Hand-over after the visit to a supplier of handling components for machine builders.

They want a small three-jaw pneumatic centric gripper to sell from stock. Their customers bolt it to a robot or a press-loading arm, make their own fingers and pick up turned parts and small housings from outside.

What it must do:
- Carry a 0.6 kg workpiece. Each jaw moves 4 mm, all three together.
- Grip with 150 N in total at 6 bar, measured at the jaws. If the air fails, at least 30 N must remain.
- Take fingers up to 38 mm long, 58 N outward at a fingertip and 200 N pulling along the axis on one jaw.
- Repeat its grip within 0.02 mm.
- Work on 4 to 6.5 bar, two shifts a day, one grip every four seconds.
- Stay within 55 mm of height and a 48 mm circle with the jaws open, air fittings not counted. Mass 190 g at most.
- Dry halls, 5 to 60 °C, IP40.

What it must fit:
- Adapter: three M4 screws on a 29 mm circle, or M3 bolts put in from the jaw side. Two 2 mm pins stand opposite each other on a 30 mm circle, one of them 16 degrees round from a screw.
- Air: M5 fittings for 4 mm tube on the side, or M3 ports in the mounting face for machines without hoses.
- Fingers: one M3 screw each.
- Short drop-in magnetic switches for 4 mm round slots, to report open and closed.
- Room for the supplier's own label.

They expect 600 a year. To hit their list price, our works cost has to stay under 180 euros.

We are a turning, milling and grinding shop. There is no money for casting or extrusion dies at this volume, and our grinding wheels reach outside faces only. One fitter assembles at a bench with simple fixtures.

# The design

**What the grip and the fingers ask**

At a friction of 0.1, 150 N of grip holds 15 N, against 5.9 N for a 0.6 kg part. That leaves a factor of 2.5 for acceleration.

The harder case is the finger. Its tip lies 38 mm below the housing face and about 47 mm from the middle of the jaw's guide, so 58 N there tilts the jaw with 2.7 N m. Guide length therefore matters as much as piston area.

**One moving piece for three jaws**

Three small radial cylinders would give the force, but nothing would keep the jaws centred. Three bell cranks from one piston would. For 4 mm of travel within 20 degrees either way they need arms of about 6 mm, plus three levers, three pivots and their play.

I choose a wedge hook: one steel piece with three T-shaped arms at 45 degrees, each running in a slanted recess in its jaw. When it rises it pulls the jaws in; when it drops it pushes them out. It has the fewest pieces, which serves the cost aim.

**Bore and wedge angle**

A 22 mm bore with a 6 mm rod leaves 352 mm² on the rod side, or 211 N at 6 bar. The closing spring adds 62 N and the seals take about 13 N, so 260 N reaches the wedge. At a friction of 0.1 about two thirds arrives at the jaws: 173 N. A 20 mm bore would give 147 N, which is too little.

A wedge at 30 degrees to the axis would multiply the force by 1.7 but needs 7.3 mm of stroke instead of 4.2. The extra 3.1 mm counts twice, in the cylinder and under the wedge, and takes the height from 48.5 to 54.7 mm. That spends nearly the whole allowance on force the jaws don't need. At 45 degrees the wedge doesn't lock itself, so a spring has to keep the grip when the air fails.

**Folding the spring into the body**

The spring has to push the piston away from the jaws, so it sits round the stem. Closed, it is 18.5 mm long. Set between flat faces it would add about 14 mm and break the height limit. So 5.2 mm of it sinks into the guide housing and 8.9 mm into a cup-shaped piston.

Wire of 1.7 mm, 15.6 mm outside, with 4.5 active coils gives 7 N/mm: 62 N closed and 92 N open. At 4 bar the full bore gives 152 N, which leaves 47 N for opening after spring and seals.

**Jaws that slide without rollers**

Each jaw is a T of case-hardened 16MnCr5, ground outside, running directly in a hard-anodised 7075 slot with 0.06 mm of play. Housings in steel would bring the mass to about 270 g.

The foot is 14 mm long. It can't grow inward, because the three feet already meet within 0.3 mm at the centre. With the jaw open, about 11 mm of it still bears, so the 2.7 N m becomes a pair of forces of about 250 N. The 200 N axial pull puts about 4 MPa on the slot's lips. At the tab's finger hole, the weakest section, 58 N × 33 mm gives about 130 MPa.

**A recess that no wheel can reach**

The jaw's slanted recess can't be ground. Spark erosion after hardening would give a close fit, but at 1,800 jaws a year it costs too much. I mill the recess to size, leave it as hardened and allow the hook 0.12 mm of play. That is 0.17 mm along the jaw's travel, so the piston gets 0.2 mm extra stroke. When gripping, the hook always pulls on the same lips, so this play doesn't move the grip. The jaws are located on those lips when they are ground, which puts the three tabs on one circle.

The wedge is of the same steel, turned and milled, with stem and flanks ground. With the jaws open at 6.5 bar its hooks press on the lips with about 10 MPa.

**Housings, air and switches**

Both housings are cut from 7075 bar, so no dies are needed. Outside the bore the wall must take the housing screws' 6 mm head bores with 1 mm left on either side. That sets the body at 38 mm.

Port A feeds the rod side and closes; port B feeds the rear and opens. Each has an M5 thread on the side and an M3 port in the mounting face, where a plug shuts it when hoses are used. A valve that rests in the closing position suits this gripper. The M4 mounting threads have 3.3 mm holes right through, so M3 bolts pass from the jaw side.

A ring magnet on the piston's skirt works two switches in round slots, through about 1 mm of wall. There are no cables inside; the switch leads leave along an open groove towards the adapter.

A laser-cut stainless cover closes the centre. A blank film label, 26 by 8.4 mm, takes the supplier's name.

**Bought parts**

I buy the PTFE-lined rod bush, the piston's guide ring, the magnet, the nitrile O-rings, the bonded sealing washer, dowel, screws, plugs and fittings. Nitrile suits 5 to 60 °C. The M3 piston screw carries up to 320 N, or 64 MPa.

**Putting it together from both ends**

Dowel, bush, rod seal and housing seal go into the guide housing. The three jaws are started in their slots and left 7.5 mm out. Their noses then stand at radius 14, clear of the wedge's 13.5. The wedge is pushed straight in, stem first; its hooks meet the jaws' lips and draw all three home.

Spring, piston, sealing washer and piston screw follow from the rear, with a fixture holding the piston down. Then come the cylinder housing with its three M3 × 25 screws, the cover, plugs, fittings and label. For service, the cylinder housing comes off first and gives access to the piston, its seal and the spring. For the rod seal the cover and the wedge must come out too.

**Check against the brief**

- Grip of 150 N at the jaws: met by calculation, 173 N.
- 30 N without air: to be tested. Calculation gives 33 N with the jaws closed, where the spring is weakest, but a friction of 0.12 instead of 0.1 would use up that margin. If the test falls short, the spring needs more preload.
- Stroke of 4 mm: met at nominal sizes, 4.03 mm after the hook's play. Whether the tolerances leave that 0.03 mm has to be worked out.
- Payload of 0.6 kg: met only at rest with air on; otherwise open. At the worst, with 4 bar and 38 mm fingers, about 90 N of grip holds 0.9 kg at rest. An arm that lifts 0.6 kg at 5 m/s² uses all of that, so there the fingers must carry the part on a ledge. On the spring alone, 33 N at a friction of 0.1 holds only 0.3 kg, and about 0.2 kg at the tips of the longest fingers, so heavier smooth parts need fingers shaped to support them. If the air fails while the arm lifts at 5 m/s², the spring holds a third less than that. The operating instructions, still to be written, must therefore set limits for parts held by friction alone in 38 mm fingers, on an arm that lifts at up to 5 m/s²: 0.4 kg at 6 bar, 0.3 kg at 4 bar, and 0.07 kg where the part must stay held without air. Each is about half of what would slip. Heavier parts need a ledge on the customers' fingers. The supplier must still say whether that will do; if not, the gripper needs a larger bore and a stronger spring.
- Finger and axial loads: met for single loads, with 130 MPa in the tab against a core yield of about 600, and about 30 MPa at the slot's edges under tilt against some 500 for 7075. Fatigue at the finger hole isn't shown and needs its own sum.
- Repeatability of 0.02 mm: to be tested.
- 4 to 6.5 bar: met by calculation, with 47 N spare for opening at 4 bar.
- Duty: 900 grips an hour for 16 hours on 250 days is 3.6 million a year. To be tested; the spring reaches about 770 MPa and I estimate little fatigue margin. Its wire grade must be named and the range from 520 to 770 MPa checked against that grade's fatigue chart.
- Height: met, 48.5 mm. Circle with jaws open: met, 43.1 mm over the jaws' corners with the play taken outward.
- Mass: met by estimate. Housings 69 g, jaws 32, wedge and piston group 21, the rest 25, together 147 g.
- IP40: gaps into the slots are under 1 mm; to be tested. The slots have no wipers, so fine dust gets in.
- 5 to 60 °C: met by the choice of seals, to be confirmed in the leak test.
- Adapter, air and finger interfaces: met, with M4 on 29 mm, 2 mm holes on 30 mm, one 16 degrees from a screw, M5 and M3 ports, and a 3.2 mm finger hole.
- Switches: to be tested. Short drop-in switches, up to 17 mm long, lie within the 21.5 mm slot. Only a round switch 22 mm long would need a notch in the adapter.
- Label: met.
- Works cost: not yet costed against the 180 euros; machining times and bought parts must be priced. Bar stock, the single wedge, plain slides and the unground recess serve it.

Two more points stay open. With 38 mm fingers, slot friction cuts the grip at the tip to about 120 N at a friction of 0.1, and dry slots may make the jaws stick, so grease is a service item, whose interval the duty test must set. Drawing in three jaws with one push also has to be proved on the first set. The model doesn't yet include any change that this trial may call for.

design.py (build123d, millimetres) builds the pieces and their assembly, and ends with product, the parts list, where each made piece names the folder of its shop programs. Its other words: bodies: what moves as one, the first standing still; joins: how the copies of a body hold; joints: a tree, each at 0 in the pose drawn; flexible: thin and springy; stops: copies that meet at the end of a range; loops: pins that close a linkage; springs: their two ends; order: each copy with the way it comes from, and how far; show: about six seconds of the product at work; stands: false if it is held, hung or bolted down; mounted: what a wall, door or bench holds; along: threaded on before the wire is fixed; yearly: how many are made in a year; spec: the ratings, loads, sizes and flows of such a product; aside: pushed off its place meanwhile; drives: what moves each axis; tools: tool points with their payload.

FILE: design.py
"""Three-jaw pneumatic centric gripper, size 38, with a closing spring. It hangs jaws down and is drawn closed."""

from math import cos, radians, sin, tan

from build123d import *


# Body
BODY_D = 38
TAB_H = 10  # the tabs stand this far out of the guide housing
GUIDE_H = 17
CYLINDER_H = 21.5
RIM_CHAMFER = 0.4
EDGE = 0.3  # edge break and lead-in
FINE_EDGE = 0.2
JAW_ANGLES = (90, 210, 330)
STROKE = 4  # of each jaw
PLAY = 0.06  # of jaw in slot
HOOK_PLAY = 0.12  # of hook in jaw, whose recess stays as hardened
OVERTRAVEL = 0.2  # takes up the hook's play, so that a jaw makes its whole stroke

# T-slots, measured from the jaw-side face
NECK_W = 7
NECK_H = 6
HEAD_W = 12
HEAD_H = 6
RELIEF = 0.3  # grease relief along the slot's floor
POCKET_W = 6.5  # the wedge's arms rise into these pockets
POCKET_R = 17.3
POCKET_DEPTH = 14.3
CENTRE_D = 10  # room for the wedge's hub

# Cover and its ISO 7046 M2 screws
COVER_D = 22.5
COVER_T = 1.5
RECESS_D = 22.8
RECESS_DEPTH = 1.4
COVER_PCD = 16
COVER_ANGLES = (30, 150, 270)
COVER_HOLE_D = 2.2
COVER_SINK_D = 4
COVER_SCREW_L = 4
COVER_HEAD_D = 3.6
COVER_TAP_DEPTH = 3.2  # below the recess

# Mounting face: M3 through-bolts with small ISO 7092 washers, which pass the cover, from the jaw side, or M4 screws from the rear
MOUNT_PCD = 29
MOUNT_ANGLES = (40, 160, 280)
MOUNT_BORE_D = 7.5
MOUNT_BORE_DEPTH = 3.6
MOUNT_TAP_DEPTH = 8
CENTRING_D = 2  # H7, for the adapter's ISO 8734 pins
CENTRING_ANGLES = (176, 356)
CENTRING_DEPTH = 4

# Housing joint
SCREW_PCD = 30  # also the dowel and the centring holes
SCREW_ANGLES = (15, 135, 255)
SCREW_BORE_D = 6
SCREW_BORE_DEPTH = 3.2
SCREW_L = 25
SCREW_TAP_DEPTH = 8
DOWEL_D = 2.5
DOWEL_L = 6
DOWEL_ANGLE = 298
DOWEL_PRESS_D = 2.48
DOWEL_SLIP_D = 2.53
DOWEL_DEPTH = 4  # in each housing
SPIGOT_D = 21.94
SPIGOT_H = 4
SPIGOT_RING, SPIGOT_CORD = 20, 1  # the housing seal, squeezed 20%
SPIGOT_GROOVE_D, SPIGOT_GROOVE_W = 20.4, 1.3
SPIGOT_GROOVE_Z = 1.6  # above the seam, beyond the bore's lead-in

# Cylinder
BORE_D = 22
BORE_DEPTH = 19.5
LEAD_L, LEAD_ANGLE = 1.5, 20  # lead-ins for the seals, to ISO 3601-2
BYPASS_D, BYPASS_W = 22.5, 1.8  # undercut that keeps the piston seal off port A's airway as it goes in
CORD = 1.5  # of piston seal and rod seal, which slide and are squeezed 12%
GROOVE_W = 1.9

# Rod boss: a wrapped PTFE-lined bush (ISO 3547) next to the wedge, and the rod seal above it
ROD_D = 6
BUSH_D, BUSH_L, BUSH_LEAD, BUSH_JOINT = 8, 6, 0.6, 0.15
BUSH_SINK = 0.4  # clears the fillet of the wedge's stem
ROD_CLEAR_D = 6.2  # the seal's lands don't touch the stem
ROD_GROOVE_D = 8.6
LAND = 0.8  # beside each groove of rod boss and piston

# Sensor groove with two 4 mm C-slots. Short drop-in magnetic switches (2.9 wide, to 17 long) go in from the side through
# the slots' 3.2 mouths, with the gripper on its adapter; their leads leave through the groove
SENSOR_ANGLE = 210
SENSOR_W = 8
SENSOR_FLOOR_R = 15.2
C_SLOT_D = 4.1
C_SLOT_R = 13.9
C_SLOT_PITCH = 4.9

# Air: A closes, B opens. M5 side ports (angle, height above the seam), M3 rear ports (radius, angle)
PORT_A = (105, 5.3)
PORT_B = (75, 16.4)
AIRWAY_RISE = 1.2  # of B's airway over its port's axis, to open behind the piston's last land
PORT_SEAT_D = 9.5
PORT_SEAT_R = 18.5
PORT_TAP_DEPTH = 5.5  # a bottoming tap with 1.5 pitches of lead leaves 4.3 of full thread, for studs to 4 long
PORT_DEPTH = 6.7
AIRWAY_D = 1.5
REAR_PORT_R = 13.5  # in the cylinder's wall
REAR_A = (REAR_PORT_R, PORT_A[0])
REAR_B = (REAR_PORT_R, 320)
REAR_SEAT_D = 6  # takes a 3 x 1.5 O-ring for the hose-free feed
REAR_SEAT_DEPTH = 1.1
REAR_TAP_DEPTH = 5
REAR_AIRWAY_DEPTH = 15
NOTCH_D, NOTCH_W, NOTCH_R, NOTCH_Z = 8, 1, 9.2, 16.5  # joins rear port B to the bore, beyond the piston seal's travel

# Base jaw
JAW_R = 17  # outer face, closed
JAW_L = 14
NECK_L = 10.5  # the nose ends short of the lips, so that a hook that comes straight in passes it and meets them
JAW_PARK = 7.5  # how far out the jaws wait for the wedge at assembly, give or take 0.5
TAB_T = 5
TAB_CHAMFER = 0.4
FINGER_HOLE_D = 3.2  # for the finger's M3 screw
FINGER_HOLE_Z = 5
FINGER_SINK_D = 3.9
FINGER_L = 38  # the longest finger that the user may fit
FOOT_W = 11.8
WING_BACK = 1.5  # the wings are cut back from the outer face
RUN_IN_ANGLE = 6  # the top falls away over that length, so that the wings bear with their whole width
HEEL = 0.6  # bevel that lets the three feet meet at the centre
NOSE_Z = 11.6  # underside of the part that runs over the cover
JAW_SLOT_W = 7
JAW_SLIT_W = 3.2
FLARE_FROM, FLARE_L, FLARE_ANGLE = -1.8, 2, 30  # the slit's lead-in for the hook's web, along the slope
LIP_T = 2.4
UNDERCUT_H = 0.9  # lets the grinding wheel run out between flank and wing
UNDERCUT_DEPTH = 0.2

# Wedge hook
WEDGE_ANGLE = 45  # to the axis
WEDGE_D = 27
HOOK_LEAD = 0.5  # on the tips
WEDGE_H = 8
WEDGE_FILLET = 5.5
HOOK_R = 8.3  # outer face at the wedge's small end
HOOK_W = 6
HOOK_T = 2.6
HOOK_GROOVE = 2.6
WEB_W = 3
STEM_D = 5.97
STEM_FILLET = 0.6
STEM_TAP_DEPTH = 6.2

# Piston, a cup over the spring, measured from its skirt's end
PISTON_D = 21.7  # its lands stay clear of the bore
PISTON_H = 11.1
CROWN_D = 20.4
STOP_D, STOP_H = 10.4, 0.3  # the ring that lands on the rear wall
PISTON_RING = 19  # bore of the piston seal
GROOVE_D = 19.35
BAND_GROOVE_D, BAND_GROOVE_W = 18.9, 2.5  # for an ISO 10766 guide ring
BAND_D, BAND_W, BAND_JOINT = 21.94, 2.4, 1
PILOT_DEPTH = 3.4
PISTON_HOLE_D = 3.2
PISTON_BORE_D = 7.8
PISTON_SEAT_Z = 8.3  # of the sealing washer
PISTON_SCREW_L = 8
WASHER_D, WASHER_WEB_D, WASHER_BORE, WASHER_T = 7.5, 4.5, 3.6, 1
FLANGE_D, FLANGE_T, BUTTON_D, BUTTON_H = 6.9, 0.7, 5.2, 1.65  # ISO 7380-2 M3; the flange covers the washer's steel ring

# Bonded ferrite ring on the skirt: 7 mT in a C-slot level with it, 3 mT at 2.4 away, under 1 mT from a stroke away on
MAGNET_D, MAGNET_BORE, MAGNET_T = 21.5, 18, 2
MAGNET_HUB_D = 17.9

# Closing spring, 7 N/mm, ends ground: 62 N closed at 18.5 long, 92 N open at 14.3, solid at 11.1
SPRING_WIRE = 1.7
SPRING_D = 15.6
SPRING_COILS = 4.5
SPRING_FREE = 27.3
SEAT_D = 16.2  # ring seats in guide housing and piston
SEAT_HUB_D = 11
GUIDE_SEAT_DEPTH = 5.2
PISTON_SEAT_DEPTH = 8.9

# Compact push-in fitting M5 for 4 mm tube
FITTING_THREAD_L, FITTING_HEX, FITTING_HEX_H, FITTING_D, FITTING_H = 3, 8, 4, 7.8, 12.5
GASKET_BORE, GASKET_CORD, GASKET_SEAT_D, GASKET_SEAT_DEPTH = 5, 0.8, 7.2, 0.6
TUBE_BORE, TUBE_DEPTH, FITTING_ORIFICE = 4.1, 11, 2.5
COLLAR_D, COLLAR_SLEEVE_D, COLLAR_SLEEVE_L, COLLAR_GAP, COLLAR_T, COLLAR_BEAD = 7.5, 5.8, 4.5, 1, 1.1, 0.4

# Blanking plug M3 with an O-ring under its head
PLUG_L, PLUG_HEAD_D, PLUG_HEAD_H = 3, 5.6, 1
PLUG_CORD, PLUG_GROOVE_D, PLUG_GROOVE_DEPTH = 0.7, 4.8, 0.55

# Label, left blank
LABEL_L = 26
LABEL_H = 8.4
LABEL_T = 0.2
LABEL_Z = 41.9

# ISO metric coarse threads: pitch, tap drill, clearance hole
PITCH = {2: 0.4, 3: 0.5, 4: 0.7, 5: 0.8}
CORE = {d: round(d - p, 2) for d, p in PITCH.items()}
M3_CLEAR = 3.4
RUN_OUT = 2  # pitches of drilled hole under a blind thread
REAM_STOCK = 0.2  # on the diameter
REAM_RUN_OUT = 0.6  # drilled hole under a blind reamed one

# Sizes that follow
BODY_R = BODY_D / 2
SEAM_Z = TAB_H + GUIDE_H
REAR_Z = SEAM_Z + CYLINDER_H
GUIDE_TOP = GUIDE_H + SPIGOT_H
BUSH_Z = POCKET_DEPTH + BUSH_SINK
BUSH_TOP = BUSH_Z + BUSH_L
ROD_GROOVE_Z = BUSH_TOP + LAND
BOSS_TOP = ROD_GROOVE_Z + GROOVE_W + LAND
SLOT_H = NECK_H + HEAD_H
NECK_JAW_W = NECK_W - PLAY
FOOT_Z = TAB_H + NECK_H + PLAY / 2
JAW_H = TAB_H + SLOT_H - PLAY / 2
RUN_IN = WING_BACK * tan(radians(RUN_IN_ANGLE))
WEDGE_Z = TAB_H + NECK_H
JAW_TRAVEL = STROKE + OVERTRAVEL
PISTON_STROKE = round(JAW_TRAVEL / tan(radians(WEDGE_ANGLE)), 2)
PISTON_Z = SEAM_Z + BORE_DEPTH - PISTON_H
HUB_Z = TAB_H + BOSS_TOP + PISTON_STROKE - PISTON_Z
PILOT_TOP = HUB_Z + PILOT_DEPTH
BAND_Z = MAGNET_T + LAND
PISTON_GROOVE_Z = BAND_Z + BAND_GROOVE_W + LAND
CROWN_Z = PISTON_GROOVE_Z + GROOVE_W + LAND
WEDGE_TOP = PISTON_Z + PILOT_TOP - WEDGE_Z
STEM_L = WEDGE_TOP - WEDGE_H
SPRING_Z = TAB_H + GUIDE_TOP - GUIDE_SEAT_DEPTH
SPRING_L = PISTON_Z + PISTON_SEAT_DEPTH - SPRING_Z
C_SLOTS = [(C_SLOT_R, side * C_SLOT_PITCH / 2) for side in (1, -1)]
AIRWAYS = (PORT_A, (PORT_B[0], PORT_B[1] + AIRWAY_RISE))
COVER_Z = TAB_H + RECESS_DEPTH - COVER_T
LEAD = round(LEAD_L * tan(radians(LEAD_ANGLE)), 2)
BYPASS_RAMP = round((BYPASS_D - BORE_D) / 2 / tan(radians(LEAD_ANGLE)), 2)

UP = (Align.CENTER, Align.CENTER, Align.MIN)
DOWN = (Align.CENTER, Align.CENTER, Align.MAX)
OUT = (Align.MIN, Align.CENTER, Align.MIN)


def polar(radius, angle, z=0):
    return (radius * cos(radians(angle)), radius * sin(radians(angle)), z)


def circle_of(pcd, angles, z=0):
    return [polar(pcd / 2, angle, z) for angle in angles]


def port_plane(port):
    """The seat of a side port; z points out of the housing."""
    angle, z = port
    return Plane(polar(PORT_SEAT_R, angle, z), x_dir=polar(1, angle + 90), z_dir=polar(1, angle))


def hook_plane(x, z):
    """A hook's outer face through (x, 0, z); x runs up the slope, z points into the wedge."""
    a = radians(WEDGE_ANGLE)
    return Plane((x, 0, z), x_dir=(sin(a), 0, cos(a)), z_dir=(-cos(a), 0, sin(a)))


WEDGE_HOOK = hook_plane(HOOK_R, 0)
JAW_HOOK = hook_plane(HOOK_R - JAW_R, WEDGE_Z)

# Half sections (radius, z) of the turned pieces
CYLINDER_OUTSIDE = [(BODY_R - EDGE, 0), (BODY_R, EDGE), (BODY_R, CYLINDER_H - RIM_CHAMFER), (BODY_R - RIM_CHAMFER, CYLINDER_H)]
BYPASS = [(BORE_D / 2, PORT_A[1] - BYPASS_W / 2 - BYPASS_RAMP), (BYPASS_D / 2, PORT_A[1] - BYPASS_W / 2),
          (BYPASS_D / 2, PORT_A[1] + BYPASS_W / 2), (BORE_D / 2, PORT_A[1] + BYPASS_W / 2 + BYPASS_RAMP)]
CYLINDER_INSIDE = [(BORE_D / 2 + LEAD, 0), (BORE_D / 2, LEAD_L), *BYPASS, (BORE_D / 2, BORE_DEPTH), (0, BORE_DEPTH)]
GUIDE_OUTSIDE = [(BODY_R - RIM_CHAMFER, 0), (BODY_R, RIM_CHAMFER), (BODY_R, GUIDE_H - EDGE / 2), (BODY_R - EDGE / 2, GUIDE_H),
                 (SPIGOT_D / 2, GUIDE_H), (SPIGOT_D / 2, GUIDE_TOP - EDGE), (SPIGOT_D / 2 - EDGE, GUIDE_TOP),
                 (SEAT_HUB_D / 2, GUIDE_TOP), (SEAT_HUB_D / 2, BOSS_TOP - EDGE), (SEAT_HUB_D / 2 - EDGE, BOSS_TOP)]
GUIDE_INSIDE = [(RECESS_D / 2 + EDGE, 0), (RECESS_D / 2, EDGE), (RECESS_D / 2, RECESS_DEPTH), (CENTRE_D / 2, RECESS_DEPTH), (CENTRE_D / 2, POCKET_DEPTH),
                (BUSH_D / 2 + EDGE, POCKET_DEPTH), (BUSH_D / 2, POCKET_DEPTH + EDGE), (BUSH_D / 2, BUSH_TOP),
                (ROD_CLEAR_D / 2, BUSH_TOP), (ROD_CLEAR_D / 2, BOSS_TOP - EDGE), (ROD_CLEAR_D / 2 + EDGE, BOSS_TOP)]
PISTON_OUTSIDE = [(MAGNET_HUB_D / 2 - FINE_EDGE, 0), (MAGNET_HUB_D / 2, FINE_EDGE), (MAGNET_HUB_D / 2, MAGNET_T), (PISTON_D / 2, MAGNET_T),
                  (PISTON_D / 2, CROWN_Z - EDGE), (PISTON_D / 2 - EDGE, CROWN_Z), (CROWN_D / 2, CROWN_Z), (CROWN_D / 2, PISTON_H - STOP_H - EDGE),
                  (CROWN_D / 2 - EDGE, PISTON_H - STOP_H), (STOP_D / 2 + STOP_H, PISTON_H - STOP_H), (STOP_D / 2, PISTON_H)]
PISTON_INSIDE = [(SEAT_D / 2 + EDGE, 0), (SEAT_D / 2, EDGE), (SEAT_D / 2, HUB_Z), (ROD_D / 2 + EDGE, HUB_Z), (ROD_D / 2, HUB_Z + EDGE), (ROD_D / 2, PILOT_TOP),
                 (PISTON_HOLE_D / 2, PILOT_TOP), (PISTON_HOLE_D / 2, PISTON_SEAT_Z),
                 (PISTON_BORE_D / 2, PISTON_SEAT_Z), (PISTON_BORE_D / 2, PISTON_H - EDGE), (PISTON_BORE_D / 2 + EDGE, PISTON_H)]
WEDGE_OUTSIDE = [(WEDGE_D / 2, 0), (WEDGE_D / 2, WEDGE_H - HOOK_LEAD), (WEDGE_D / 2 - HOOK_LEAD, WEDGE_H),
                 (STEM_D / 2, WEDGE_H), (STEM_D / 2, WEDGE_TOP - LEAD_L), (STEM_D / 2 - LEAD, WEDGE_TOP)]


def mirrored(half):
    """A whole outline from its half on the +y side."""
    return half + [(x, -y) for x, y in reversed(half)]


# Outlines of the jaw, seen along z; its outer face lies on x = 0
JAW_CORNER = [(0, NECK_JAW_W / 2 - TAB_CHAMFER), (-TAB_CHAMFER, NECK_JAW_W / 2)]
TAB_OUTLINE = mirrored(JAW_CORNER + [(TAB_CHAMFER - TAB_T, NECK_JAW_W / 2), (-TAB_T, NECK_JAW_W / 2 - TAB_CHAMFER)])
NECK_OUTLINE = mirrored(JAW_CORNER + [(EDGE - NECK_L, NECK_JAW_W / 2), (-NECK_L, NECK_JAW_W / 2 - EDGE)])
FOOT_OUTLINE = mirrored([(0, NECK_JAW_W / 2), (-WING_BACK, FOOT_W / 2), (HEEL - JAW_L, FOOT_W / 2), (-JAW_L, FOOT_W / 2 - HEEL * tan(radians(60)))])
# The lead-in of its slit, seen square to the slope
FLARE = [(FLARE_FROM, JAW_SLIT_W / 2), (FLARE_FROM - FLARE_L, JAW_SLIT_W / 2 + FLARE_L * tan(radians(FLARE_ANGLE)))]


def ring(outer, inner, height):
    """A ring on z = 0: a groove or a seat."""
    with BuildPart(mode=Mode.PRIVATE) as part:
        Cylinder(outer / 2, height, align=UP)
        Cylinder(inner / 2, height, align=UP, mode=Mode.SUBTRACT)
    return part.part


def blind_hole(d, depth):
    """A drilled hole from z = 0 down to its full depth, with a 140 degree point."""
    with BuildPart(mode=Mode.PRIVATE) as hole:
        with BuildSketch(Plane.XZ):
            Polygon((0, 0), (0, -depth - d / 2 * tan(radians(20))), (d / 2, -depth), (d / 2, 0), align=None)
        revolve(axis=Axis.Z)
    return hole.part


def tapped_hole(d, depth):
    """A blind thread from z = 0 down, with the tap drill's hole under it."""
    core = blind_hole(CORE[d], depth + RUN_OUT * PITCH[d])
    with BuildPart(mode=Mode.PRIVATE) as hole:
        add(core)
        Cylinder(d / 2, depth, align=DOWN)
    return hole.part


def dowel_hole(d, depth):
    """A reamed hole from z = 0 down, with its lead-in and the drilled hole under it."""
    pilot = blind_hole(round(d - REAM_STOCK, 1), depth + REAM_RUN_OUT)
    with BuildPart(mode=Mode.PRIVATE) as hole:
        add(pilot)
        Cylinder(d / 2, depth, align=DOWN)
        Cone(d / 2, d / 2 + EDGE, EDGE, align=DOWN)
    return hole.part


def make_cylinder_housing():
    seam_dowel = Rot(180, 0, 0) * dowel_hole(DOWEL_SLIP_D, DOWEL_DEPTH)
    centring = dowel_hole(CENTRING_D, CENTRING_DEPTH)
    rear_port = tapped_hole(3, REAR_TAP_DEPTH)
    rear_airway = blind_hole(AIRWAY_D, REAR_AIRWAY_DEPTH)
    with BuildPart() as housing:
        with BuildSketch(Plane.XZ):
            Polygon(*CYLINDER_OUTSIDE, (0, CYLINDER_H), *reversed(CYLINDER_INSIDE), align=None)
        revolve(axis=Axis.Z)
        # Sensor groove with its broken edges, and the two C-slots in its floor
        groove = Plane.XY.rotated((0, 0, SENSOR_ANGLE))
        mouth = (BODY_R**2 - (SENSOR_W / 2 + EDGE) ** 2) ** 0.5
        with BuildSketch(groove):
            Polygon(*mirrored([(BODY_R + EDGE, SENSOR_W / 2 + EDGE), (mouth, SENSOR_W / 2 + EDGE), (mouth - EDGE, SENSOR_W / 2), (SENSOR_FLOOR_R, SENSOR_W / 2)]), align=None)
            with Locations(*C_SLOTS):
                Circle(C_SLOT_D / 2)
        extrude(amount=CYLINDER_H, mode=Mode.SUBTRACT)
        with BuildSketch(Plane(polar(SENSOR_FLOOR_R, SENSOR_ANGLE, CYLINDER_H), x_dir=groove.y_dir, z_dir=groove.x_dir)):
            Trapezoid(SENSOR_W + 2 * EDGE, EDGE, 45, rotation=180, align=(Align.CENTER, Align.MIN))
        extrude(amount=BODY_R - SENSOR_FLOOR_R, mode=Mode.SUBTRACT)
        with Locations(groove.offset(CYLINDER_H)):
            with Locations(*C_SLOTS):
                Cone(C_SLOT_D / 2, C_SLOT_D / 2 + EDGE, EDGE, align=DOWN, mode=Mode.SUBTRACT)
        # Rear face: mounting threads, housing screws and centring holes
        with Locations(*circle_of(MOUNT_PCD, MOUNT_ANGLES, CYLINDER_H)):
            CounterBoreHole(CORE[4] / 2, 4 / 2, MOUNT_TAP_DEPTH)
        with Locations(*circle_of(SCREW_PCD, SCREW_ANGLES, CYLINDER_H)):
            CounterBoreHole(M3_CLEAR / 2, SCREW_BORE_D / 2, SCREW_BORE_DEPTH)
        with Locations(*circle_of(SCREW_PCD, CENTRING_ANGLES, CYLINDER_H)):
            add(centring, mode=Mode.SUBTRACT)
        with Locations(polar(SCREW_PCD / 2, DOWEL_ANGLE)):
            add(seam_dowel, mode=Mode.SUBTRACT)
        # Side ports
        with Locations(port_plane(PORT_A), port_plane(PORT_B)):
            Cylinder(PORT_SEAT_D / 2, BODY_R - PORT_SEAT_R + 1, align=UP, mode=Mode.SUBTRACT)
            Cylinder(5 / 2, PORT_TAP_DEPTH, align=DOWN, mode=Mode.SUBTRACT)
            Cylinder(CORE[5] / 2, PORT_DEPTH, align=DOWN, mode=Mode.SUBTRACT)
        with Locations(*[port_plane(airway) for airway in AIRWAYS]):
            Cylinder(AIRWAY_D / 2, PORT_SEAT_R - BORE_D / 2 + 1, align=DOWN, mode=Mode.SUBTRACT)
        # Rear ports for a hose-free feed: A down the wall to its side port, B through a notch into the bore
        with Locations(polar(*REAR_A, CYLINDER_H), polar(*REAR_B, CYLINDER_H)):
            add(rear_port, mode=Mode.SUBTRACT)
            Cylinder(REAR_SEAT_D / 2, REAR_SEAT_DEPTH, align=DOWN, mode=Mode.SUBTRACT)
        with Locations(polar(*REAR_A, CYLINDER_H)):
            add(rear_airway, mode=Mode.SUBTRACT)
        with Locations(polar(NOTCH_R, REAR_B[1], NOTCH_Z)):
            Cylinder(NOTCH_D / 2, NOTCH_W, align=UP, mode=Mode.SUBTRACT)
    return housing.part


def make_guide_housing():
    spigot_groove = ring(BODY_D, SPIGOT_GROOVE_D, SPIGOT_GROOVE_W)
    cover_thread = Rot(180, 0, 0) * tapped_hole(2, COVER_TAP_DEPTH)
    screw_thread = tapped_hole(3, SCREW_TAP_DEPTH)
    dowel_seat = dowel_hole(DOWEL_PRESS_D, DOWEL_DEPTH)
    slots = [Rot(0, 0, angle) for angle in JAW_ANGLES]
    with BuildPart() as lip_edges:
        with BuildSketch(Plane.YZ.shift_origin((0, 0, NECK_H))):
            Trapezoid(NECK_W + 2 * EDGE, EDGE, 45, rotation=180, align=(Align.CENTER, Align.MIN))
        with BuildSketch(Plane.YZ):
            Trapezoid(NECK_W + 2 * EDGE, EDGE, 45, align=(Align.CENTER, Align.MIN))
        extrude(amount=BODY_D)
    with BuildPart() as relief:
        with BuildSketch(Plane.XZ.shift_origin((0, 0, SLOT_H + RELIEF))):
            Polygon((0, 0), (0, -NECK_H), (BODY_R + EDGE, -NECK_H), (BODY_R + EDGE, 2 * EDGE), (BODY_R - EDGE, 0), align=None)
        revolve(axis=Axis.Z)
        Box(BODY_D, NECK_W, GUIDE_H, align=OUT, mode=Mode.INTERSECT)
    with BuildPart() as housing:
        with BuildSketch(Plane.XZ):
            Polygon(*GUIDE_OUTSIDE, *reversed(GUIDE_INSIDE), align=None)
        revolve(axis=Axis.Z)
        # Three T-slots with broken edges at the rim
        with Locations(*slots):
            Box(BODY_D, NECK_W, NECK_H, align=OUT, mode=Mode.SUBTRACT)
            with Locations((0, 0, NECK_H)):
                Box(BODY_D, HEAD_W, HEAD_H, align=OUT, mode=Mode.SUBTRACT)
        rim = housing.faces().filter_by(GeomType.CYLINDER).sort_by(SortBy.AREA)[-1]
        mouths = [e for e in rim.edges() if RIM_CHAMFER + 1 < e.center().Z < SLOT_H + 1 and e.length < HEAD_W + 1 and abs(e.center().Y) > 0.01]
        chamfer(mouths, EDGE)
        # Broken edges along both sides of the lips, grease reliefs, and the pockets for the wedge's arms
        with Locations(*slots):
            add(lip_edges.part, mode=Mode.SUBTRACT)
            add(relief.part, mode=Mode.SUBTRACT)
        with BuildSketch(Plane.XY.offset(SLOT_H)):
            with Locations(*slots):
                with Locations((POCKET_R / 2, 0)):
                    SlotOverall(POCKET_R, POCKET_W)
        extrude(amount=POCKET_DEPTH - SLOT_H, mode=Mode.SUBTRACT)
        # Jaw side: through-bolts and cover threads
        with Locations(*circle_of(MOUNT_PCD, MOUNT_ANGLES)):
            Cylinder(MOUNT_BORE_D / 2, MOUNT_BORE_DEPTH, align=UP, mode=Mode.SUBTRACT)
            Cone(MOUNT_BORE_D / 2 + FINE_EDGE, MOUNT_BORE_D / 2, FINE_EDGE, align=UP, mode=Mode.SUBTRACT)
            Cylinder(M3_CLEAR / 2, GUIDE_H, align=UP, mode=Mode.SUBTRACT)
        with Locations(*circle_of(COVER_PCD, COVER_ANGLES, RECESS_DEPTH)):
            add(cover_thread, mode=Mode.SUBTRACT)
        # Cylinder side: seal grooves, spring seat, screw threads and dowel
        with Locations((0, 0, GUIDE_H + SPIGOT_GROOVE_Z)):
            add(spigot_groove, mode=Mode.SUBTRACT)
        with Locations((0, 0, ROD_GROOVE_Z)):
            Cylinder(ROD_GROOVE_D / 2, GROOVE_W, align=UP, mode=Mode.SUBTRACT)
        with BuildSketch(Plane.XZ.shift_origin((0, 0, GUIDE_TOP))):
            Polygon((SEAT_HUB_D / 2, 0), (SEAT_HUB_D / 2, -GUIDE_SEAT_DEPTH), (SEAT_D / 2, -GUIDE_SEAT_DEPTH), (SEAT_D / 2, -EDGE), (SEAT_D / 2 + EDGE, 0), align=None)
        revolve(axis=Axis.Z, mode=Mode.SUBTRACT)
        with Locations(*circle_of(SCREW_PCD, SCREW_ANGLES, GUIDE_H)):
            add(screw_thread, mode=Mode.SUBTRACT)
        with Locations(polar(SCREW_PCD / 2, DOWEL_ANGLE, GUIDE_H)):
            add(dowel_seat, mode=Mode.SUBTRACT)
    return housing.part


def make_base_jaw():
    with BuildPart() as jaw:
        with BuildSketch():
            Polygon(*TAB_OUTLINE, align=None)
        extrude(amount=NOSE_Z)
        chamfer(jaw.faces().sort_by(Axis.Z)[0].edges(), TAB_CHAMFER)
        with BuildSketch(Plane.XY.offset(NOSE_Z)):
            Polygon(*NECK_OUTLINE, align=None)
        extrude(amount=FOOT_Z - NOSE_Z)
        with BuildSketch(Plane.XY.offset(FOOT_Z)):
            Polygon(*FOOT_OUTLINE, align=None)
        extrude(amount=JAW_H - FOOT_Z)
        with BuildSketch(Plane.XZ):
            Polygon((0, JAW_H), (-WING_BACK, JAW_H), (0, JAW_H - RUN_IN), align=None)
        extrude(amount=FOOT_W, both=True, mode=Mode.SUBTRACT)
        with Locations(*[(0, side * NECK_JAW_W / 2, FOOT_Z) for side in (1, -1)]):
            Box(BODY_D, 2 * UNDERCUT_DEPTH, UNDERCUT_H, align=DOWN, mode=Mode.SUBTRACT)
        with Locations(Plane((0, 0, FINGER_HOLE_Z), z_dir=(1, 0, 0))):
            CounterSinkHole(FINGER_HOLE_D / 2, FINGER_SINK_D / 2, counter_sink_angle=90)
        # Slanted T-recess: the slot for the hook, the slit for its web, and the room in front of the lips
        with Locations(JAW_HOOK.offset(-HOOK_PLAY / 2)):
            Box(BODY_D, JAW_SLOT_W, HOOK_T + HOOK_PLAY, align=UP, mode=Mode.SUBTRACT)
            Box(BODY_D, JAW_SLIT_W, JAW_L, align=UP, mode=Mode.SUBTRACT)
            with Locations((0, 0, HOOK_T + HOOK_PLAY + LIP_T)):
                Box(BODY_D, JAW_SLOT_W, JAW_L, align=UP, mode=Mode.SUBTRACT)
        with BuildSketch(JAW_HOOK):
            Polygon(*mirrored(FLARE), align=None)
        extrude(amount=JAW_L, mode=Mode.SUBTRACT)
    return jaw.part


def make_wedge_hook():
    thread = tapped_hole(3, STEM_TAP_DEPTH)
    with BuildPart() as wedge:
        with BuildSketch(Plane.XZ) as section:
            Polygon((0, 0), *WEDGE_OUTSIDE, (0, WEDGE_TOP), align=None)
            fillet(section.vertices().sort_by_distance((STEM_D / 2, WEDGE_H, 0))[0], STEM_FILLET)
        revolve(axis=Axis.Z)
        # Three arms
        with BuildSketch() as star:
            with PolarLocations(0, 3):
                Rectangle(WEDGE_D, HOOK_W, align=(Align.MIN, Align.CENTER))
            fillet(star.vertices().sort_by_distance((0, 0, 0))[:3], WEDGE_FILLET)
        extrude(amount=WEDGE_TOP, mode=Mode.INTERSECT)
        # On each arm the slanted outer face, and a groove on either side of the web
        with PolarLocations(0, 3):
            with Locations(WEDGE_HOOK):
                Box(WEDGE_D, 2 * HOOK_W, WEDGE_H, align=DOWN, mode=Mode.SUBTRACT)
                with Locations((0, (WEB_W + HOOK_W) / 2, HOOK_T), (0, -(WEB_W + HOOK_W) / 2, HOOK_T)):
                    Box(WEDGE_D, HOOK_W, HOOK_GROOVE, align=UP, mode=Mode.SUBTRACT)
        with Locations((0, 0, WEDGE_TOP)):
            add(thread, mode=Mode.SUBTRACT)
    return wedge.part


def make_piston():
    seal_groove = ring(BODY_D, GROOVE_D, GROOVE_W)
    band_groove = ring(BODY_D, BAND_GROOVE_D, BAND_GROOVE_W)
    spring_seat = ring(SEAT_D, SEAT_HUB_D, PISTON_SEAT_DEPTH)
    with BuildPart() as piston:
        with BuildSketch(Plane.XZ):
            Polygon(*PISTON_OUTSIDE, *reversed(PISTON_INSIDE), align=None)
        revolve(axis=Axis.Z)
        with Locations((0, 0, PISTON_GROOVE_Z)):
            add(seal_groove, mode=Mode.SUBTRACT)
        with Locations((0, 0, BAND_Z)):
            add(band_groove, mode=Mode.SUBTRACT)
        add(spring_seat, mode=Mode.SUBTRACT)
    return piston.part


def make_closing_spring():
    with BuildPart() as spring:
        Cylinder(SPRING_D / 2, SPRING_L, align=UP)
        Hole(SPRING_D / 2 - SPRING_WIRE)
    return spring.part


def make_cover():
    """The countersunk face lies on z = COVER_T."""
    with BuildPart() as cover:
        Cylinder(COVER_D / 2, COVER_T, align=UP)
        fillet(cover.faces().sort_by(Axis.Z)[-1].edges(), FINE_EDGE)
        with Locations(*circle_of(COVER_PCD, COVER_ANGLES, COVER_T)):
            CounterSinkHole(COVER_HOLE_D / 2, COVER_SINK_D / 2, counter_sink_angle=90)
    return cover.part


def make_label():
    """An oblong of film, wrapped round the z axis and facing -y; its edge points away from the axis."""
    radius = BODY_R + LABEL_T / 2
    end = [polar(LABEL_H / 2, angle)[:2] for angle in range(-90, 91, 10)]
    with BuildPart() as label:
        for distance in (BODY_R / 2, BODY_R + 1):
            right = [(distance * tan(((LABEL_L - LABEL_H) / 2 + along) / radius), z) for along, z in end]
            left = [(-x, -z) for x, z in right]
            with BuildSketch(Plane.XZ.offset(distance)):
                with BuildLine():
                    Spline(*right)
                    Line(right[-1], left[0])
                    Spline(*left)
                    Line(left[-1], right[0])
                make_face()
        loft(ruled=True)
        Cylinder(BODY_R + LABEL_T, 2 * LABEL_H, rotation=(0, 0, 90), mode=Mode.INTERSECT)
        Cylinder(BODY_R, 2 * LABEL_H, rotation=(0, 0, 90), mode=Mode.SUBTRACT)
    return label.part


def make_cover_screw():
    """ISO 7046 M2 with a cross recess; the head's top lies on z = 0."""
    rim = (COVER_SINK_D - COVER_HEAD_D) / 2
    with BuildPart() as screw:
        with BuildSketch(Plane.XZ):
            Polygon((0, 0), (0, -COVER_SCREW_L), (0.8, -COVER_SCREW_L), (1, 0.2 - COVER_SCREW_L), (1, 1 - COVER_SINK_D / 2), (COVER_HEAD_D / 2, -rim), (COVER_HEAD_D / 2, 0), align=None)
        revolve(axis=Axis.Z)
        for plane in (Plane.XZ, Plane.YZ):
            with BuildSketch(plane):
                Polygon((-1.2, 0), (-0.35, -1.1), (0.35, -1.1), (1.2, 0), align=None)
            extrude(amount=0.25, both=True, mode=Mode.SUBTRACT)
        Cone(0.3, 0.65, 1.1, align=DOWN, mode=Mode.SUBTRACT)
    return screw.part


def make_cap_screw(length):
    """ISO 4762 M3."""
    with BuildPart() as screw:
        Cylinder(5.5 / 2, 3, align=UP)
        chamfer(screw.faces().sort_by(Axis.Z)[-1].edges(), 0.25)
        Cylinder(3 / 2, length, align=DOWN)
        chamfer(screw.faces().sort_by(Axis.Z)[0].edges(), 0.35)
        with BuildSketch(Plane.XY.offset(3)):
            RegularPolygon(2.5 / 2, 6, major_radius=False)
        extrude(amount=-1.6, mode=Mode.SUBTRACT)
    return screw.part


def make_piston_screw():
    """ISO 7380-2 M3, a button head with a flange."""
    with BuildPart() as screw:
        with BuildSketch(Plane.XZ):
            with BuildLine():
                Polyline((1.4, BUTTON_H), (0, BUTTON_H), (0, 0), (FLANGE_D / 2, 0), (FLANGE_D / 2, FLANGE_T), (BUTTON_D / 2, FLANGE_T))
                RadiusArc((BUTTON_D / 2, FLANGE_T), (1.4, BUTTON_H), -BUTTON_D / 2)
            make_face()
        revolve(axis=Axis.Z)
        Cylinder(3 / 2, PISTON_SCREW_L, align=DOWN)
        chamfer(screw.faces().sort_by(Axis.Z)[0].edges(), 0.35)
        with BuildSketch(Plane.XY.offset(BUTTON_H)):
            RegularPolygon(2 / 2, 6, major_radius=False)
        extrude(amount=-1.1, mode=Mode.SUBTRACT)
    return screw.part


def make_rod_bush():
    """Its joint lies midway between two jaws."""
    with BuildPart() as bush:
        Cylinder(BUSH_D / 2, BUSH_L, align=UP)
        chamfer(bush.edges().filter_by(GeomType.CIRCLE), BUSH_LEAD, BUSH_LEAD * tan(radians(LEAD_ANGLE)), reference=bush.faces().filter_by(GeomType.CYLINDER)[0])
        Hole(ROD_D / 2)
        chamfer(bush.edges().filter_by(GeomType.CIRCLE).sort_by(SortBy.RADIUS)[:2], FINE_EDGE)
        with Locations((0, -BUSH_D / 2)):
            Box(BUSH_JOINT, BUSH_D, BUSH_L, align=UP, mode=Mode.SUBTRACT)
    return bush.part


def make_guide_ring():
    with BuildPart() as band:
        Cylinder(BAND_D / 2, BAND_W, align=UP)
        Hole(BAND_GROOVE_D / 2)
        with Locations((0, -BAND_D / 2)):
            Box(BAND_JOINT, BAND_D, BAND_W, align=UP, mode=Mode.SUBTRACT)
    return band.part


def make_port_plug():
    groove = ring(PLUG_GROOVE_D, 3, PLUG_GROOVE_DEPTH)
    with BuildPart() as plug:
        Cylinder(PLUG_HEAD_D / 2, PLUG_HEAD_H, align=UP)
        Cylinder(3 / 2, PLUG_L, align=DOWN)
        chamfer(plug.faces().sort_by(Axis.Z)[0].edges(), EDGE)
        add(groove, mode=Mode.SUBTRACT)
        with BuildSketch(Plane.XY.offset(PLUG_HEAD_H)):
            RegularPolygon(1.5 / 2, 6, major_radius=False)
        extrude(amount=-1.5, mode=Mode.SUBTRACT)
    return plug.part


def make_dowel():
    with BuildPart() as dowel:
        Cylinder(DOWEL_D / 2, DOWEL_L, align=UP)
        chamfer(dowel.edges().filter_by(GeomType.CIRCLE), 0.2)
    return dowel.part


def make_o_ring(bore, cord):
    with BuildPart() as o_ring:
        Torus((bore + cord) / 2, cord / 2)
    return o_ring.part


def make_magnet():
    with BuildPart() as magnet:
        Cylinder(MAGNET_D / 2, MAGNET_T, align=UP)
        Hole(MAGNET_BORE / 2)
        chamfer(magnet.edges().filter_by(GeomType.CIRCLE), FINE_EDGE)
    return magnet.part


def make_sealing_washer():
    with BuildPart() as washer:
        Cylinder(WASHER_D / 2, WASHER_T, align=UP)
        Hole(WASHER_WEB_D / 2)
    return washer.part


def make_sealing_lip():
    inner, outer, proud = WASHER_BORE / 2, WASHER_WEB_D / 2 - 0.01, 0.15
    crest = (inner + outer) / 2
    with BuildPart() as lip:
        with BuildSketch(Plane.XZ):
            Polygon((inner, 0), (inner, -proud), (crest, -proud), (outer, 0), (outer, WASHER_T), (crest, WASHER_T + proud), (inner, WASHER_T + proud), align=None)
        revolve(axis=Axis.Z)
    return lip.part


def make_fitting():
    gasket_seat = ring(GASKET_SEAT_D, GASKET_BORE, GASKET_SEAT_DEPTH)
    with BuildPart() as body:
        Cylinder(FITTING_D / 2, FITTING_H, align=UP)
        chamfer(body.faces().sort_by(Axis.Z)[-1].edges(), 0.5)
        with BuildSketch():
            RegularPolygon(FITTING_HEX / 2, 6, major_radius=False)
        extrude(amount=FITTING_HEX_H)
        add(gasket_seat, mode=Mode.SUBTRACT)
        Cylinder(5 / 2, FITTING_THREAD_L, align=DOWN)
        chamfer(body.faces().sort_by(Axis.Z)[0].edges(), 0.4)
        Hole(FITTING_ORIFICE / 2)
        with Locations((0, 0, FITTING_H)):
            Cylinder(TUBE_BORE / 2, TUBE_DEPTH, align=DOWN, mode=Mode.SUBTRACT)
            Cylinder(COLLAR_SLEEVE_D / 2 + 0.05, COLLAR_SLEEVE_L, align=DOWN, mode=Mode.SUBTRACT)
        with Locations((0, 0, FITTING_H - COLLAR_SLEEVE_L + COLLAR_T)):
            Cylinder(COLLAR_SLEEVE_D / 2 + COLLAR_BEAD + 0.05, COLLAR_T + COLLAR_GAP, align=DOWN, mode=Mode.SUBTRACT)
    return body.part


def make_fitting_collar():
    with BuildPart() as collar:
        with Locations((0, 0, FITTING_H + COLLAR_GAP)):
            Cylinder(COLLAR_D / 2, COLLAR_T, align=UP)
            Cylinder(COLLAR_SLEEVE_D / 2, COLLAR_SLEEVE_L + COLLAR_GAP, align=DOWN)
        chamfer(collar.faces().sort_by(Axis.Z)[-1].edges(), EDGE)
        with Locations((0, 0, FITTING_H - COLLAR_SLEEVE_L)):
            Cylinder(COLLAR_SLEEVE_D / 2 + COLLAR_BEAD, COLLAR_T, align=UP)
        Hole(TUBE_BORE / 2)
    return collar.part

if __name__ == "__main__":
    jaw, cover_screw, housing_screw = make_base_jaw(), make_cover_screw(), make_cap_screw(SCREW_L)
    plug, plug_seal = make_port_plug(), make_o_ring(3, PLUG_CORD)
    fitting, collar, gasket = make_fitting(), make_fitting_collar(), make_o_ring(GASKET_BORE, GASKET_CORD)
    ports = [Pos(0, 0, SEAM_Z) * port_plane(port).location for port in (PORT_A, PORT_B)]
    rear_ports = [Location(polar(*port, REAR_Z - REAR_SEAT_DEPTH)) for port in (REAR_A, REAR_B)]
    assembly = Compound(children=[
        Location((0, 0, SEAM_Z)) * make_cylinder_housing(),  # Cylinder housing-1
        Location((0, 0, TAB_H)) * make_guide_housing(),  # Guide housing-1
        *[Location(polar(JAW_R, angle), (0, 0, angle)) * jaw for angle in JAW_ANGLES],  # Base jaw
        Location((0, 0, WEDGE_Z), (0, 0, JAW_ANGLES[0])) * make_wedge_hook(),  # Wedge hook-1
        Location((0, 0, PISTON_Z)) * make_piston(),  # Piston-1
        Location((0, 0, SPRING_Z)) * make_closing_spring(),  # Closing spring-1
        Location((0, 0, PISTON_Z)) * make_magnet(),  # Ring magnet-1
        Location((0, 0, PISTON_Z + BAND_Z + (BAND_GROOVE_W - BAND_W) / 2)) * make_guide_ring(),  # Guide ring-1
        Location((0, 0, TAB_H + BUSH_Z)) * make_rod_bush(),  # Rod bush-1
        Location((0, 0, PISTON_Z + PISTON_SEAT_Z)) * make_sealing_washer(),  # Sealing washer-1
        Location((0, 0, PISTON_Z + PISTON_SEAT_Z)) * make_sealing_lip(),  # Sealing washer lip-1
        Location((0, 0, PISTON_Z + PISTON_SEAT_Z + WASHER_T)) * make_piston_screw(),  # Piston screw-1
        Location((0, 0, PISTON_Z + PISTON_GROOVE_Z + GROOVE_W / 2)) * make_o_ring(PISTON_RING, CORD),  # Piston seal-1
        Location((0, 0, SEAM_Z + SPIGOT_GROOVE_Z + SPIGOT_GROOVE_W / 2)) * make_o_ring(SPIGOT_RING, SPIGOT_CORD),  # Housing seal-1
        Location((0, 0, TAB_H + ROD_GROOVE_Z + GROOVE_W / 2)) * make_o_ring(ROD_D, CORD),  # Rod seal-1
        Location(polar(SCREW_PCD / 2, DOWEL_ANGLE, SEAM_Z - DOWEL_DEPTH)) * make_dowel(),  # Dowel-1
        *[Location(at) * housing_screw for at in circle_of(SCREW_PCD, SCREW_ANGLES, REAR_Z - SCREW_BORE_DEPTH)],  # Housing screw
        Location((0, 0, COVER_Z + COVER_T), (0, 180, 0)) * make_cover(),  # Cover-1
        *[Location(at, (180, 0, angle)) * cover_screw for at, angle in zip(circle_of(COVER_PCD, COVER_ANGLES, COVER_Z), COVER_ANGLES)],  # Cover screw
        *[seat * plug for seat in rear_ports],  # Port plug
        *[seat * Location((0, 0, PLUG_GROOVE_DEPTH / 2)) * plug_seal for seat in rear_ports],  # Port plug seal
        *[port * fitting for port in ports],  # Air fitting
        *[port * collar for port in ports],  # Air fitting collar
        *[port * Location((0, 0, GASKET_SEAT_DEPTH / 2)) * gasket for port in ports],  # Air fitting seal
        Location((0, 0, LABEL_Z)) * make_label(),  # Label-1
    ])

JAWS = [f"Base jaw-{k}" for k in (1, 2, 3)]
HOUSING_FINISH = "#9a8970 anodised aluminium"
FITTING = "compact push-in pneumatic fitting M5, 4 mm tube, straight, 10 bar"
PLUG = "blanking plug M3 with hexagon socket and O-ring, 10 bar"
BONDED_SEAL = "bonded seal M3, 3.6 x 7.5 x 1, nitrile"


def in_port(port, radius):
    return polar(radius, port[0], SEAM_Z + port[1])


# Supply: air at 4 to 6.5 bar from a 5/2 valve on the robot, through 4 mm tube. Port A feeds the rod side and closes,
# port B feeds the rear and opens. There is no electric rail: the magnetic switches are accessories and their slots are empty.
# At 6 bar the rod side gives 211 N; with the spring's 62 N, less 13 N for the seals and a third in wedge and slots, the jaws
# close with 173 N, and with 33 N on the spring alone. Force and payload are rated for a grip from outside, as the spring acts.
# The full bore opens the jaws against the spring's 92 N: with 228 N at 6 bar, and 152 N at 4.
product = {
    "name": "Three-jaw pneumatic centric gripper, size 38",
    "yearly": 600,
    "pieces": {
        "Cylinder housing": {"folder": "cylinder_housing", "material": "aluminium 7075-T6", "finish": HOUSING_FINISH},
        "Guide housing": {"folder": "guide_housing", "material": "aluminium 7075-T6", "finish": HOUSING_FINISH},
        "Base jaw": {"folder": "base_jaw", "material": "case-hardening steel 16MnCr5", "finish": "#5c5760 blackened steel"},
        "Wedge hook": {"folder": "wedge_hook", "material": "case-hardening steel 16MnCr5", "finish": "blackened steel"},
        "Piston": {"folder": "piston", "material": "aluminium 7075-T6", "finish": "grey anodised aluminium"},
        "Closing spring": {"folder": "closing_spring", "material": "spring steel", "finish": "steel"},
        "Cover": {"folder": "cover", "material": "stainless steel 304", "finish": "polished stainless steel"},
        "Label": {"folder": "label", "material": "PET", "finish": "#123f68 plastic"},
        "Ring magnet": {"bought": f"ring magnet {MAGNET_D} x {MAGNET_BORE} x {MAGNET_T}, magnetised along, plastic-bonded ferrite, 0.27 T, 150 C", "material": "ferrite magnet", "finish": "dark grey plastic", "grams": 0.8},
        "Guide ring": {"bought": f"split piston guide ring ISO 10766 {BORE_D} x {BAND_GROOVE_D} x {BAND_GROOVE_W}, carbon-filled PTFE", "material": "PTFE", "finish": "black plastic", "grams": 0.5, "flexible": True},
        "Rod bush": {"bought": f"wrapped composite bush {ROD_D} x {BUSH_D} x {BUSH_L}", "material": "mild steel strip with sintered bronze and PTFE lining", "finish": "tin-plated steel", "grams": 0.99},
        "Sealing washer": {"bought": BONDED_SEAL, "material": "zinc steel", "finish": "zinc steel", "grams": 0.22},
        "Sealing washer lip": {"bought": BONDED_SEAL, "material": "rubber NBR", "finish": "black rubber", "grams": 0.01},
        "Piston screw": {"bought": f"flanged button head socket screw ISO 7380-2 M3x{PISTON_SCREW_L}, 10.9", "material": "bolt steel 23MnB4", "finish": "zinc steel", "grams": 0.7,
                         "threads": [{"male": True, "d": 3, "pitch": PITCH[3], "from": [0, 0, 0], "to": [0, 0, -PISTON_SCREW_L]}]},
        "Piston seal": {"bought": f"ORING {PISTON_RING}x{CORD}", "material": "rubber NBR"},
        "Housing seal": {"bought": f"ORING {SPIGOT_RING}x{SPIGOT_CORD}", "material": "rubber NBR"},
        "Rod seal": {"bought": f"ORING {ROD_D}x{CORD}", "material": "rubber NBR"},
        "Dowel": {"bought": f"ISO2338 {DOWEL_D}x{DOWEL_L}"},
        "Housing screw": {"bought": f"ISO4762 M3x{SCREW_L}"},
        "Cover screw": {"bought": f"countersunk cross-recess screw ISO 7046 M2x{COVER_SCREW_L}, A2", "material": "stainless steel 304", "finish": "stainless steel", "grams": 0.12,
                        "threads": [{"male": True, "d": 2, "pitch": PITCH[2], "from": [0, 0, 1 - COVER_SINK_D / 2], "to": [0, 0, -COVER_SCREW_L]}]},
        "Port plug": {"bought": PLUG, "material": "stainless steel 303", "finish": "stainless steel", "grams": 0.29,
                      "threads": [{"male": True, "d": 3, "pitch": PITCH[3], "from": [0, 0, 0], "to": [0, 0, -PLUG_L]}]},
        "Port plug seal": {"bought": PLUG, "material": "rubber NBR", "finish": "black rubber", "grams": 0.01},
        "Air fitting": {"bought": FITTING, "material": "brass", "finish": "nickel", "grams": 3.6,
                        "threads": [{"male": True, "d": 5, "pitch": PITCH[5], "from": [0, 0, 0], "to": [0, 0, -FITTING_THREAD_L]}]},
        "Air fitting collar": {"bought": FITTING, "material": "pom", "finish": "black plastic", "grams": 0.15},
        "Air fitting seal": {"bought": FITTING, "material": "rubber NBR", "finish": "black rubber", "grams": 0.01},
    },
    "bodies": {
        "housing": ["Cylinder housing-1", "Guide housing-1"],
        "piston": ["Piston-1", "Wedge hook-1", "Ring magnet-1", "Sealing washer-1", "Sealing washer lip-1", "Piston screw-1", "Piston seal-1", "Guide ring-1"],
        **{f"jaw {k}": [jaw] for k, jaw in enumerate(JAWS, 1)},
    },
    "joins": [["Dowel-1", "Guide housing-1", "press"], ["Rod bush-1", "Guide housing-1", "press"],
              ["Ring magnet-1", "Piston-1", "glue"], ["Label-1", "Cylinder housing-1", "glue"],
              *[[f"Air fitting collar-{k}", f"Air fitting-{k}", "snap"] for k in (1, 2)]],
    "joints": [
        {"name": "piston", "type": "slide", "on": "housing", "moves": "piston", "at": [0, 0, PISTON_Z], "axis": [0, 0, -1], "range": [0, PISTON_STROKE]},
        *[{"name": f"jaw {k}", "type": "slide", "on": "housing", "moves": f"jaw {k}", "at": polar(JAW_R - JAW_L / 2, angle, (FOOT_Z + JAW_H) / 2), "axis": polar(1, angle), "range": [0, JAW_TRAVEL]}
          for k, angle in enumerate(JAW_ANGLES, 1)],
    ],
    "loops": [{"between": [f"jaw {k}", "piston"], "type": "slot", "at": polar(HOOK_R + 1, angle, WEDGE_Z + 1 + HOOK_T / 2), "axis": polar(1, angle + 90),
               "along": polar(sin(radians(WEDGE_ANGLE)), angle, cos(radians(WEDGE_ANGLE)))} for k, angle in enumerate(JAW_ANGLES, 1)],
    "stops": [{"joint": "piston", "at": 0, "between": ["Piston-1", "Cylinder housing-1"]},
              {"joint": "piston", "at": PISTON_STROKE, "between": ["Piston-1", "Guide housing-1"]}],
    "springs": [{"copy": "Closing spring-1", "from": ["housing", [0, 0, SPRING_Z]], "to": ["piston", [0, 0, SPRING_Z + SPRING_L]]}],
    "drives": [{"joint": "piston", "by": ["Cylinder housing-1", "Piston-1"], "rated": 211, "peak": 228, "speed": 200}],
    "tools": [{"on": JAWS[0], "at": [0, 0, FINGER_HOLE_Z], "payload_kg": 0.6}],
    "order": [
        {"put": ["Guide housing-1"]},
        {"put": ["Dowel-1"], "from": [0, 0, 1], "travel": 12},
        {"put": ["Rod bush-1"], "from": [0, 0, -1], "travel": 25},
        {"put": ["Rod seal-1"], "from": [0, 0, 1], "travel": 12},
        {"put": ["Housing seal-1"], "from": [0, 0, 1], "travel": 12},
        *[{"put": [jaw], "from": polar(1, angle), "travel": 20} for jaw, angle in zip(JAWS, JAW_ANGLES)],
        # The jaws are left JAW_PARK out, with half of each foot in its slot. The wedge alone is pushed, straight in: the bush centres it,
        # the slits' lead-ins clock it, and its hooks pass the noses, meet the lips and draw all three jaws home
        {"put": ["Wedge hook-1"], "from": [0, 0, -1], "travel": 45, "aside": {jaw: polar(JAW_PARK, angle) for jaw, angle in zip(JAWS, JAW_ANGLES)}},
        {"put": ["Closing spring-1"], "from": [0, 0, 1], "travel": 20},
        {"group": "piston", "steps": [
            {"put": ["Piston-1"]},
            {"put": ["Ring magnet-1"], "from": [0, 0, -1], "travel": 10},
            {"put": ["Guide ring-1"], "from": [0, 0, 1], "travel": 12},
            {"put": ["Piston seal-1"], "from": [0, 0, 1], "travel": 12}]},
        # A fixture backs up the wedge and holds the piston down on the spring until its screw is tight.
        {"put": ["@piston"], "from": [0, 0, 1], "travel": 20},
        {"put": ["Sealing washer-1", "Sealing washer lip-1"], "from": [0, 0, 1], "travel": 12},
        {"put": ["Piston screw-1"], "from": [0, 0, 1], "travel": 20},
        {"put": ["Cylinder housing-1"], "from": [0, 0, 1], "travel": 25},
        {"put": [f"Housing screw-{k}" for k in (1, 2, 3)], "from": [0, 0, 1], "travel": 35},
        {"put": ["Cover-1"], "from": [0, 0, -1], "travel": 20},
        {"put": [f"Cover screw-{k}" for k in (1, 2, 3)], "from": [0, 0, -1], "travel": 20},
        *[{"put": [f"Port plug-{k}", f"Port plug seal-{k}"], "from": [0, 0, 1], "travel": 10} for k in (1, 2)],
        *[{"put": [f"Air fitting-{k}", f"Air fitting collar-{k}", f"Air fitting seal-{k}"], "from": polar(1, port[0]), "travel": 12} for k, port in enumerate((PORT_A, PORT_B), 1)],
        {"put": ["Label-1"], "from": [0, -1, 0], "travel": 12},
    ],
    "show": [{"move": {"piston": PISTON_STROKE}, "seconds": 1.5}, {"move": {"piston": 0}, "seconds": 1.5},
             {"move": {"piston": PISTON_STROKE}, "seconds": 1.5}, {"move": {"piston": 0}, "seconds": 1.5}],
    "stands": False,
    "mounted": ["Cylinder housing-1"],
    "spec": {
        "grams": 190,
        "ip": 40,
        "mates": [["Cylinder housing-1", "M4"], ["Cylinder housing-1", f"PCD {MOUNT_PCD}"]],
        "flows": [{"of": "air", "bar": 6, "in": in_port(port, PORT_SEAT_R + FITTING_H), "out": in_port(airway, BORE_D / 2), "bore": AIRWAY_D}
                  for port, airway in zip((PORT_A, PORT_B), AIRWAYS)],
        # The rated closing force of the three jaws together, from the rod side's thrust at 6 bar; the spring pulls the same way
        "work": [{"drive": "piston", "by": "fluid", "out": "jaw 1", "travel": STROKE, "newtons": 150, "rated": 211}],
        # Rated axial force on a jaw, and a third of the grip at the tip of the longest finger
        "loads": [{"on": JAWS[0], "newtons": 200, "way": [0, 0, -1], "at": polar(JAW_R - TAB_T / 2, JAW_ANGLES[0], FINGER_HOLE_Z)},
                  {"on": JAWS[0], "newtons": 58, "way": polar(1, JAW_ANGLES[0]), "at": polar(JAW_R - TAB_T / 2, JAW_ANGLES[0], TAB_H - FINGER_L)},
                  {"in": "Cylinder housing-1", "bar": 6.5}],
    },
}
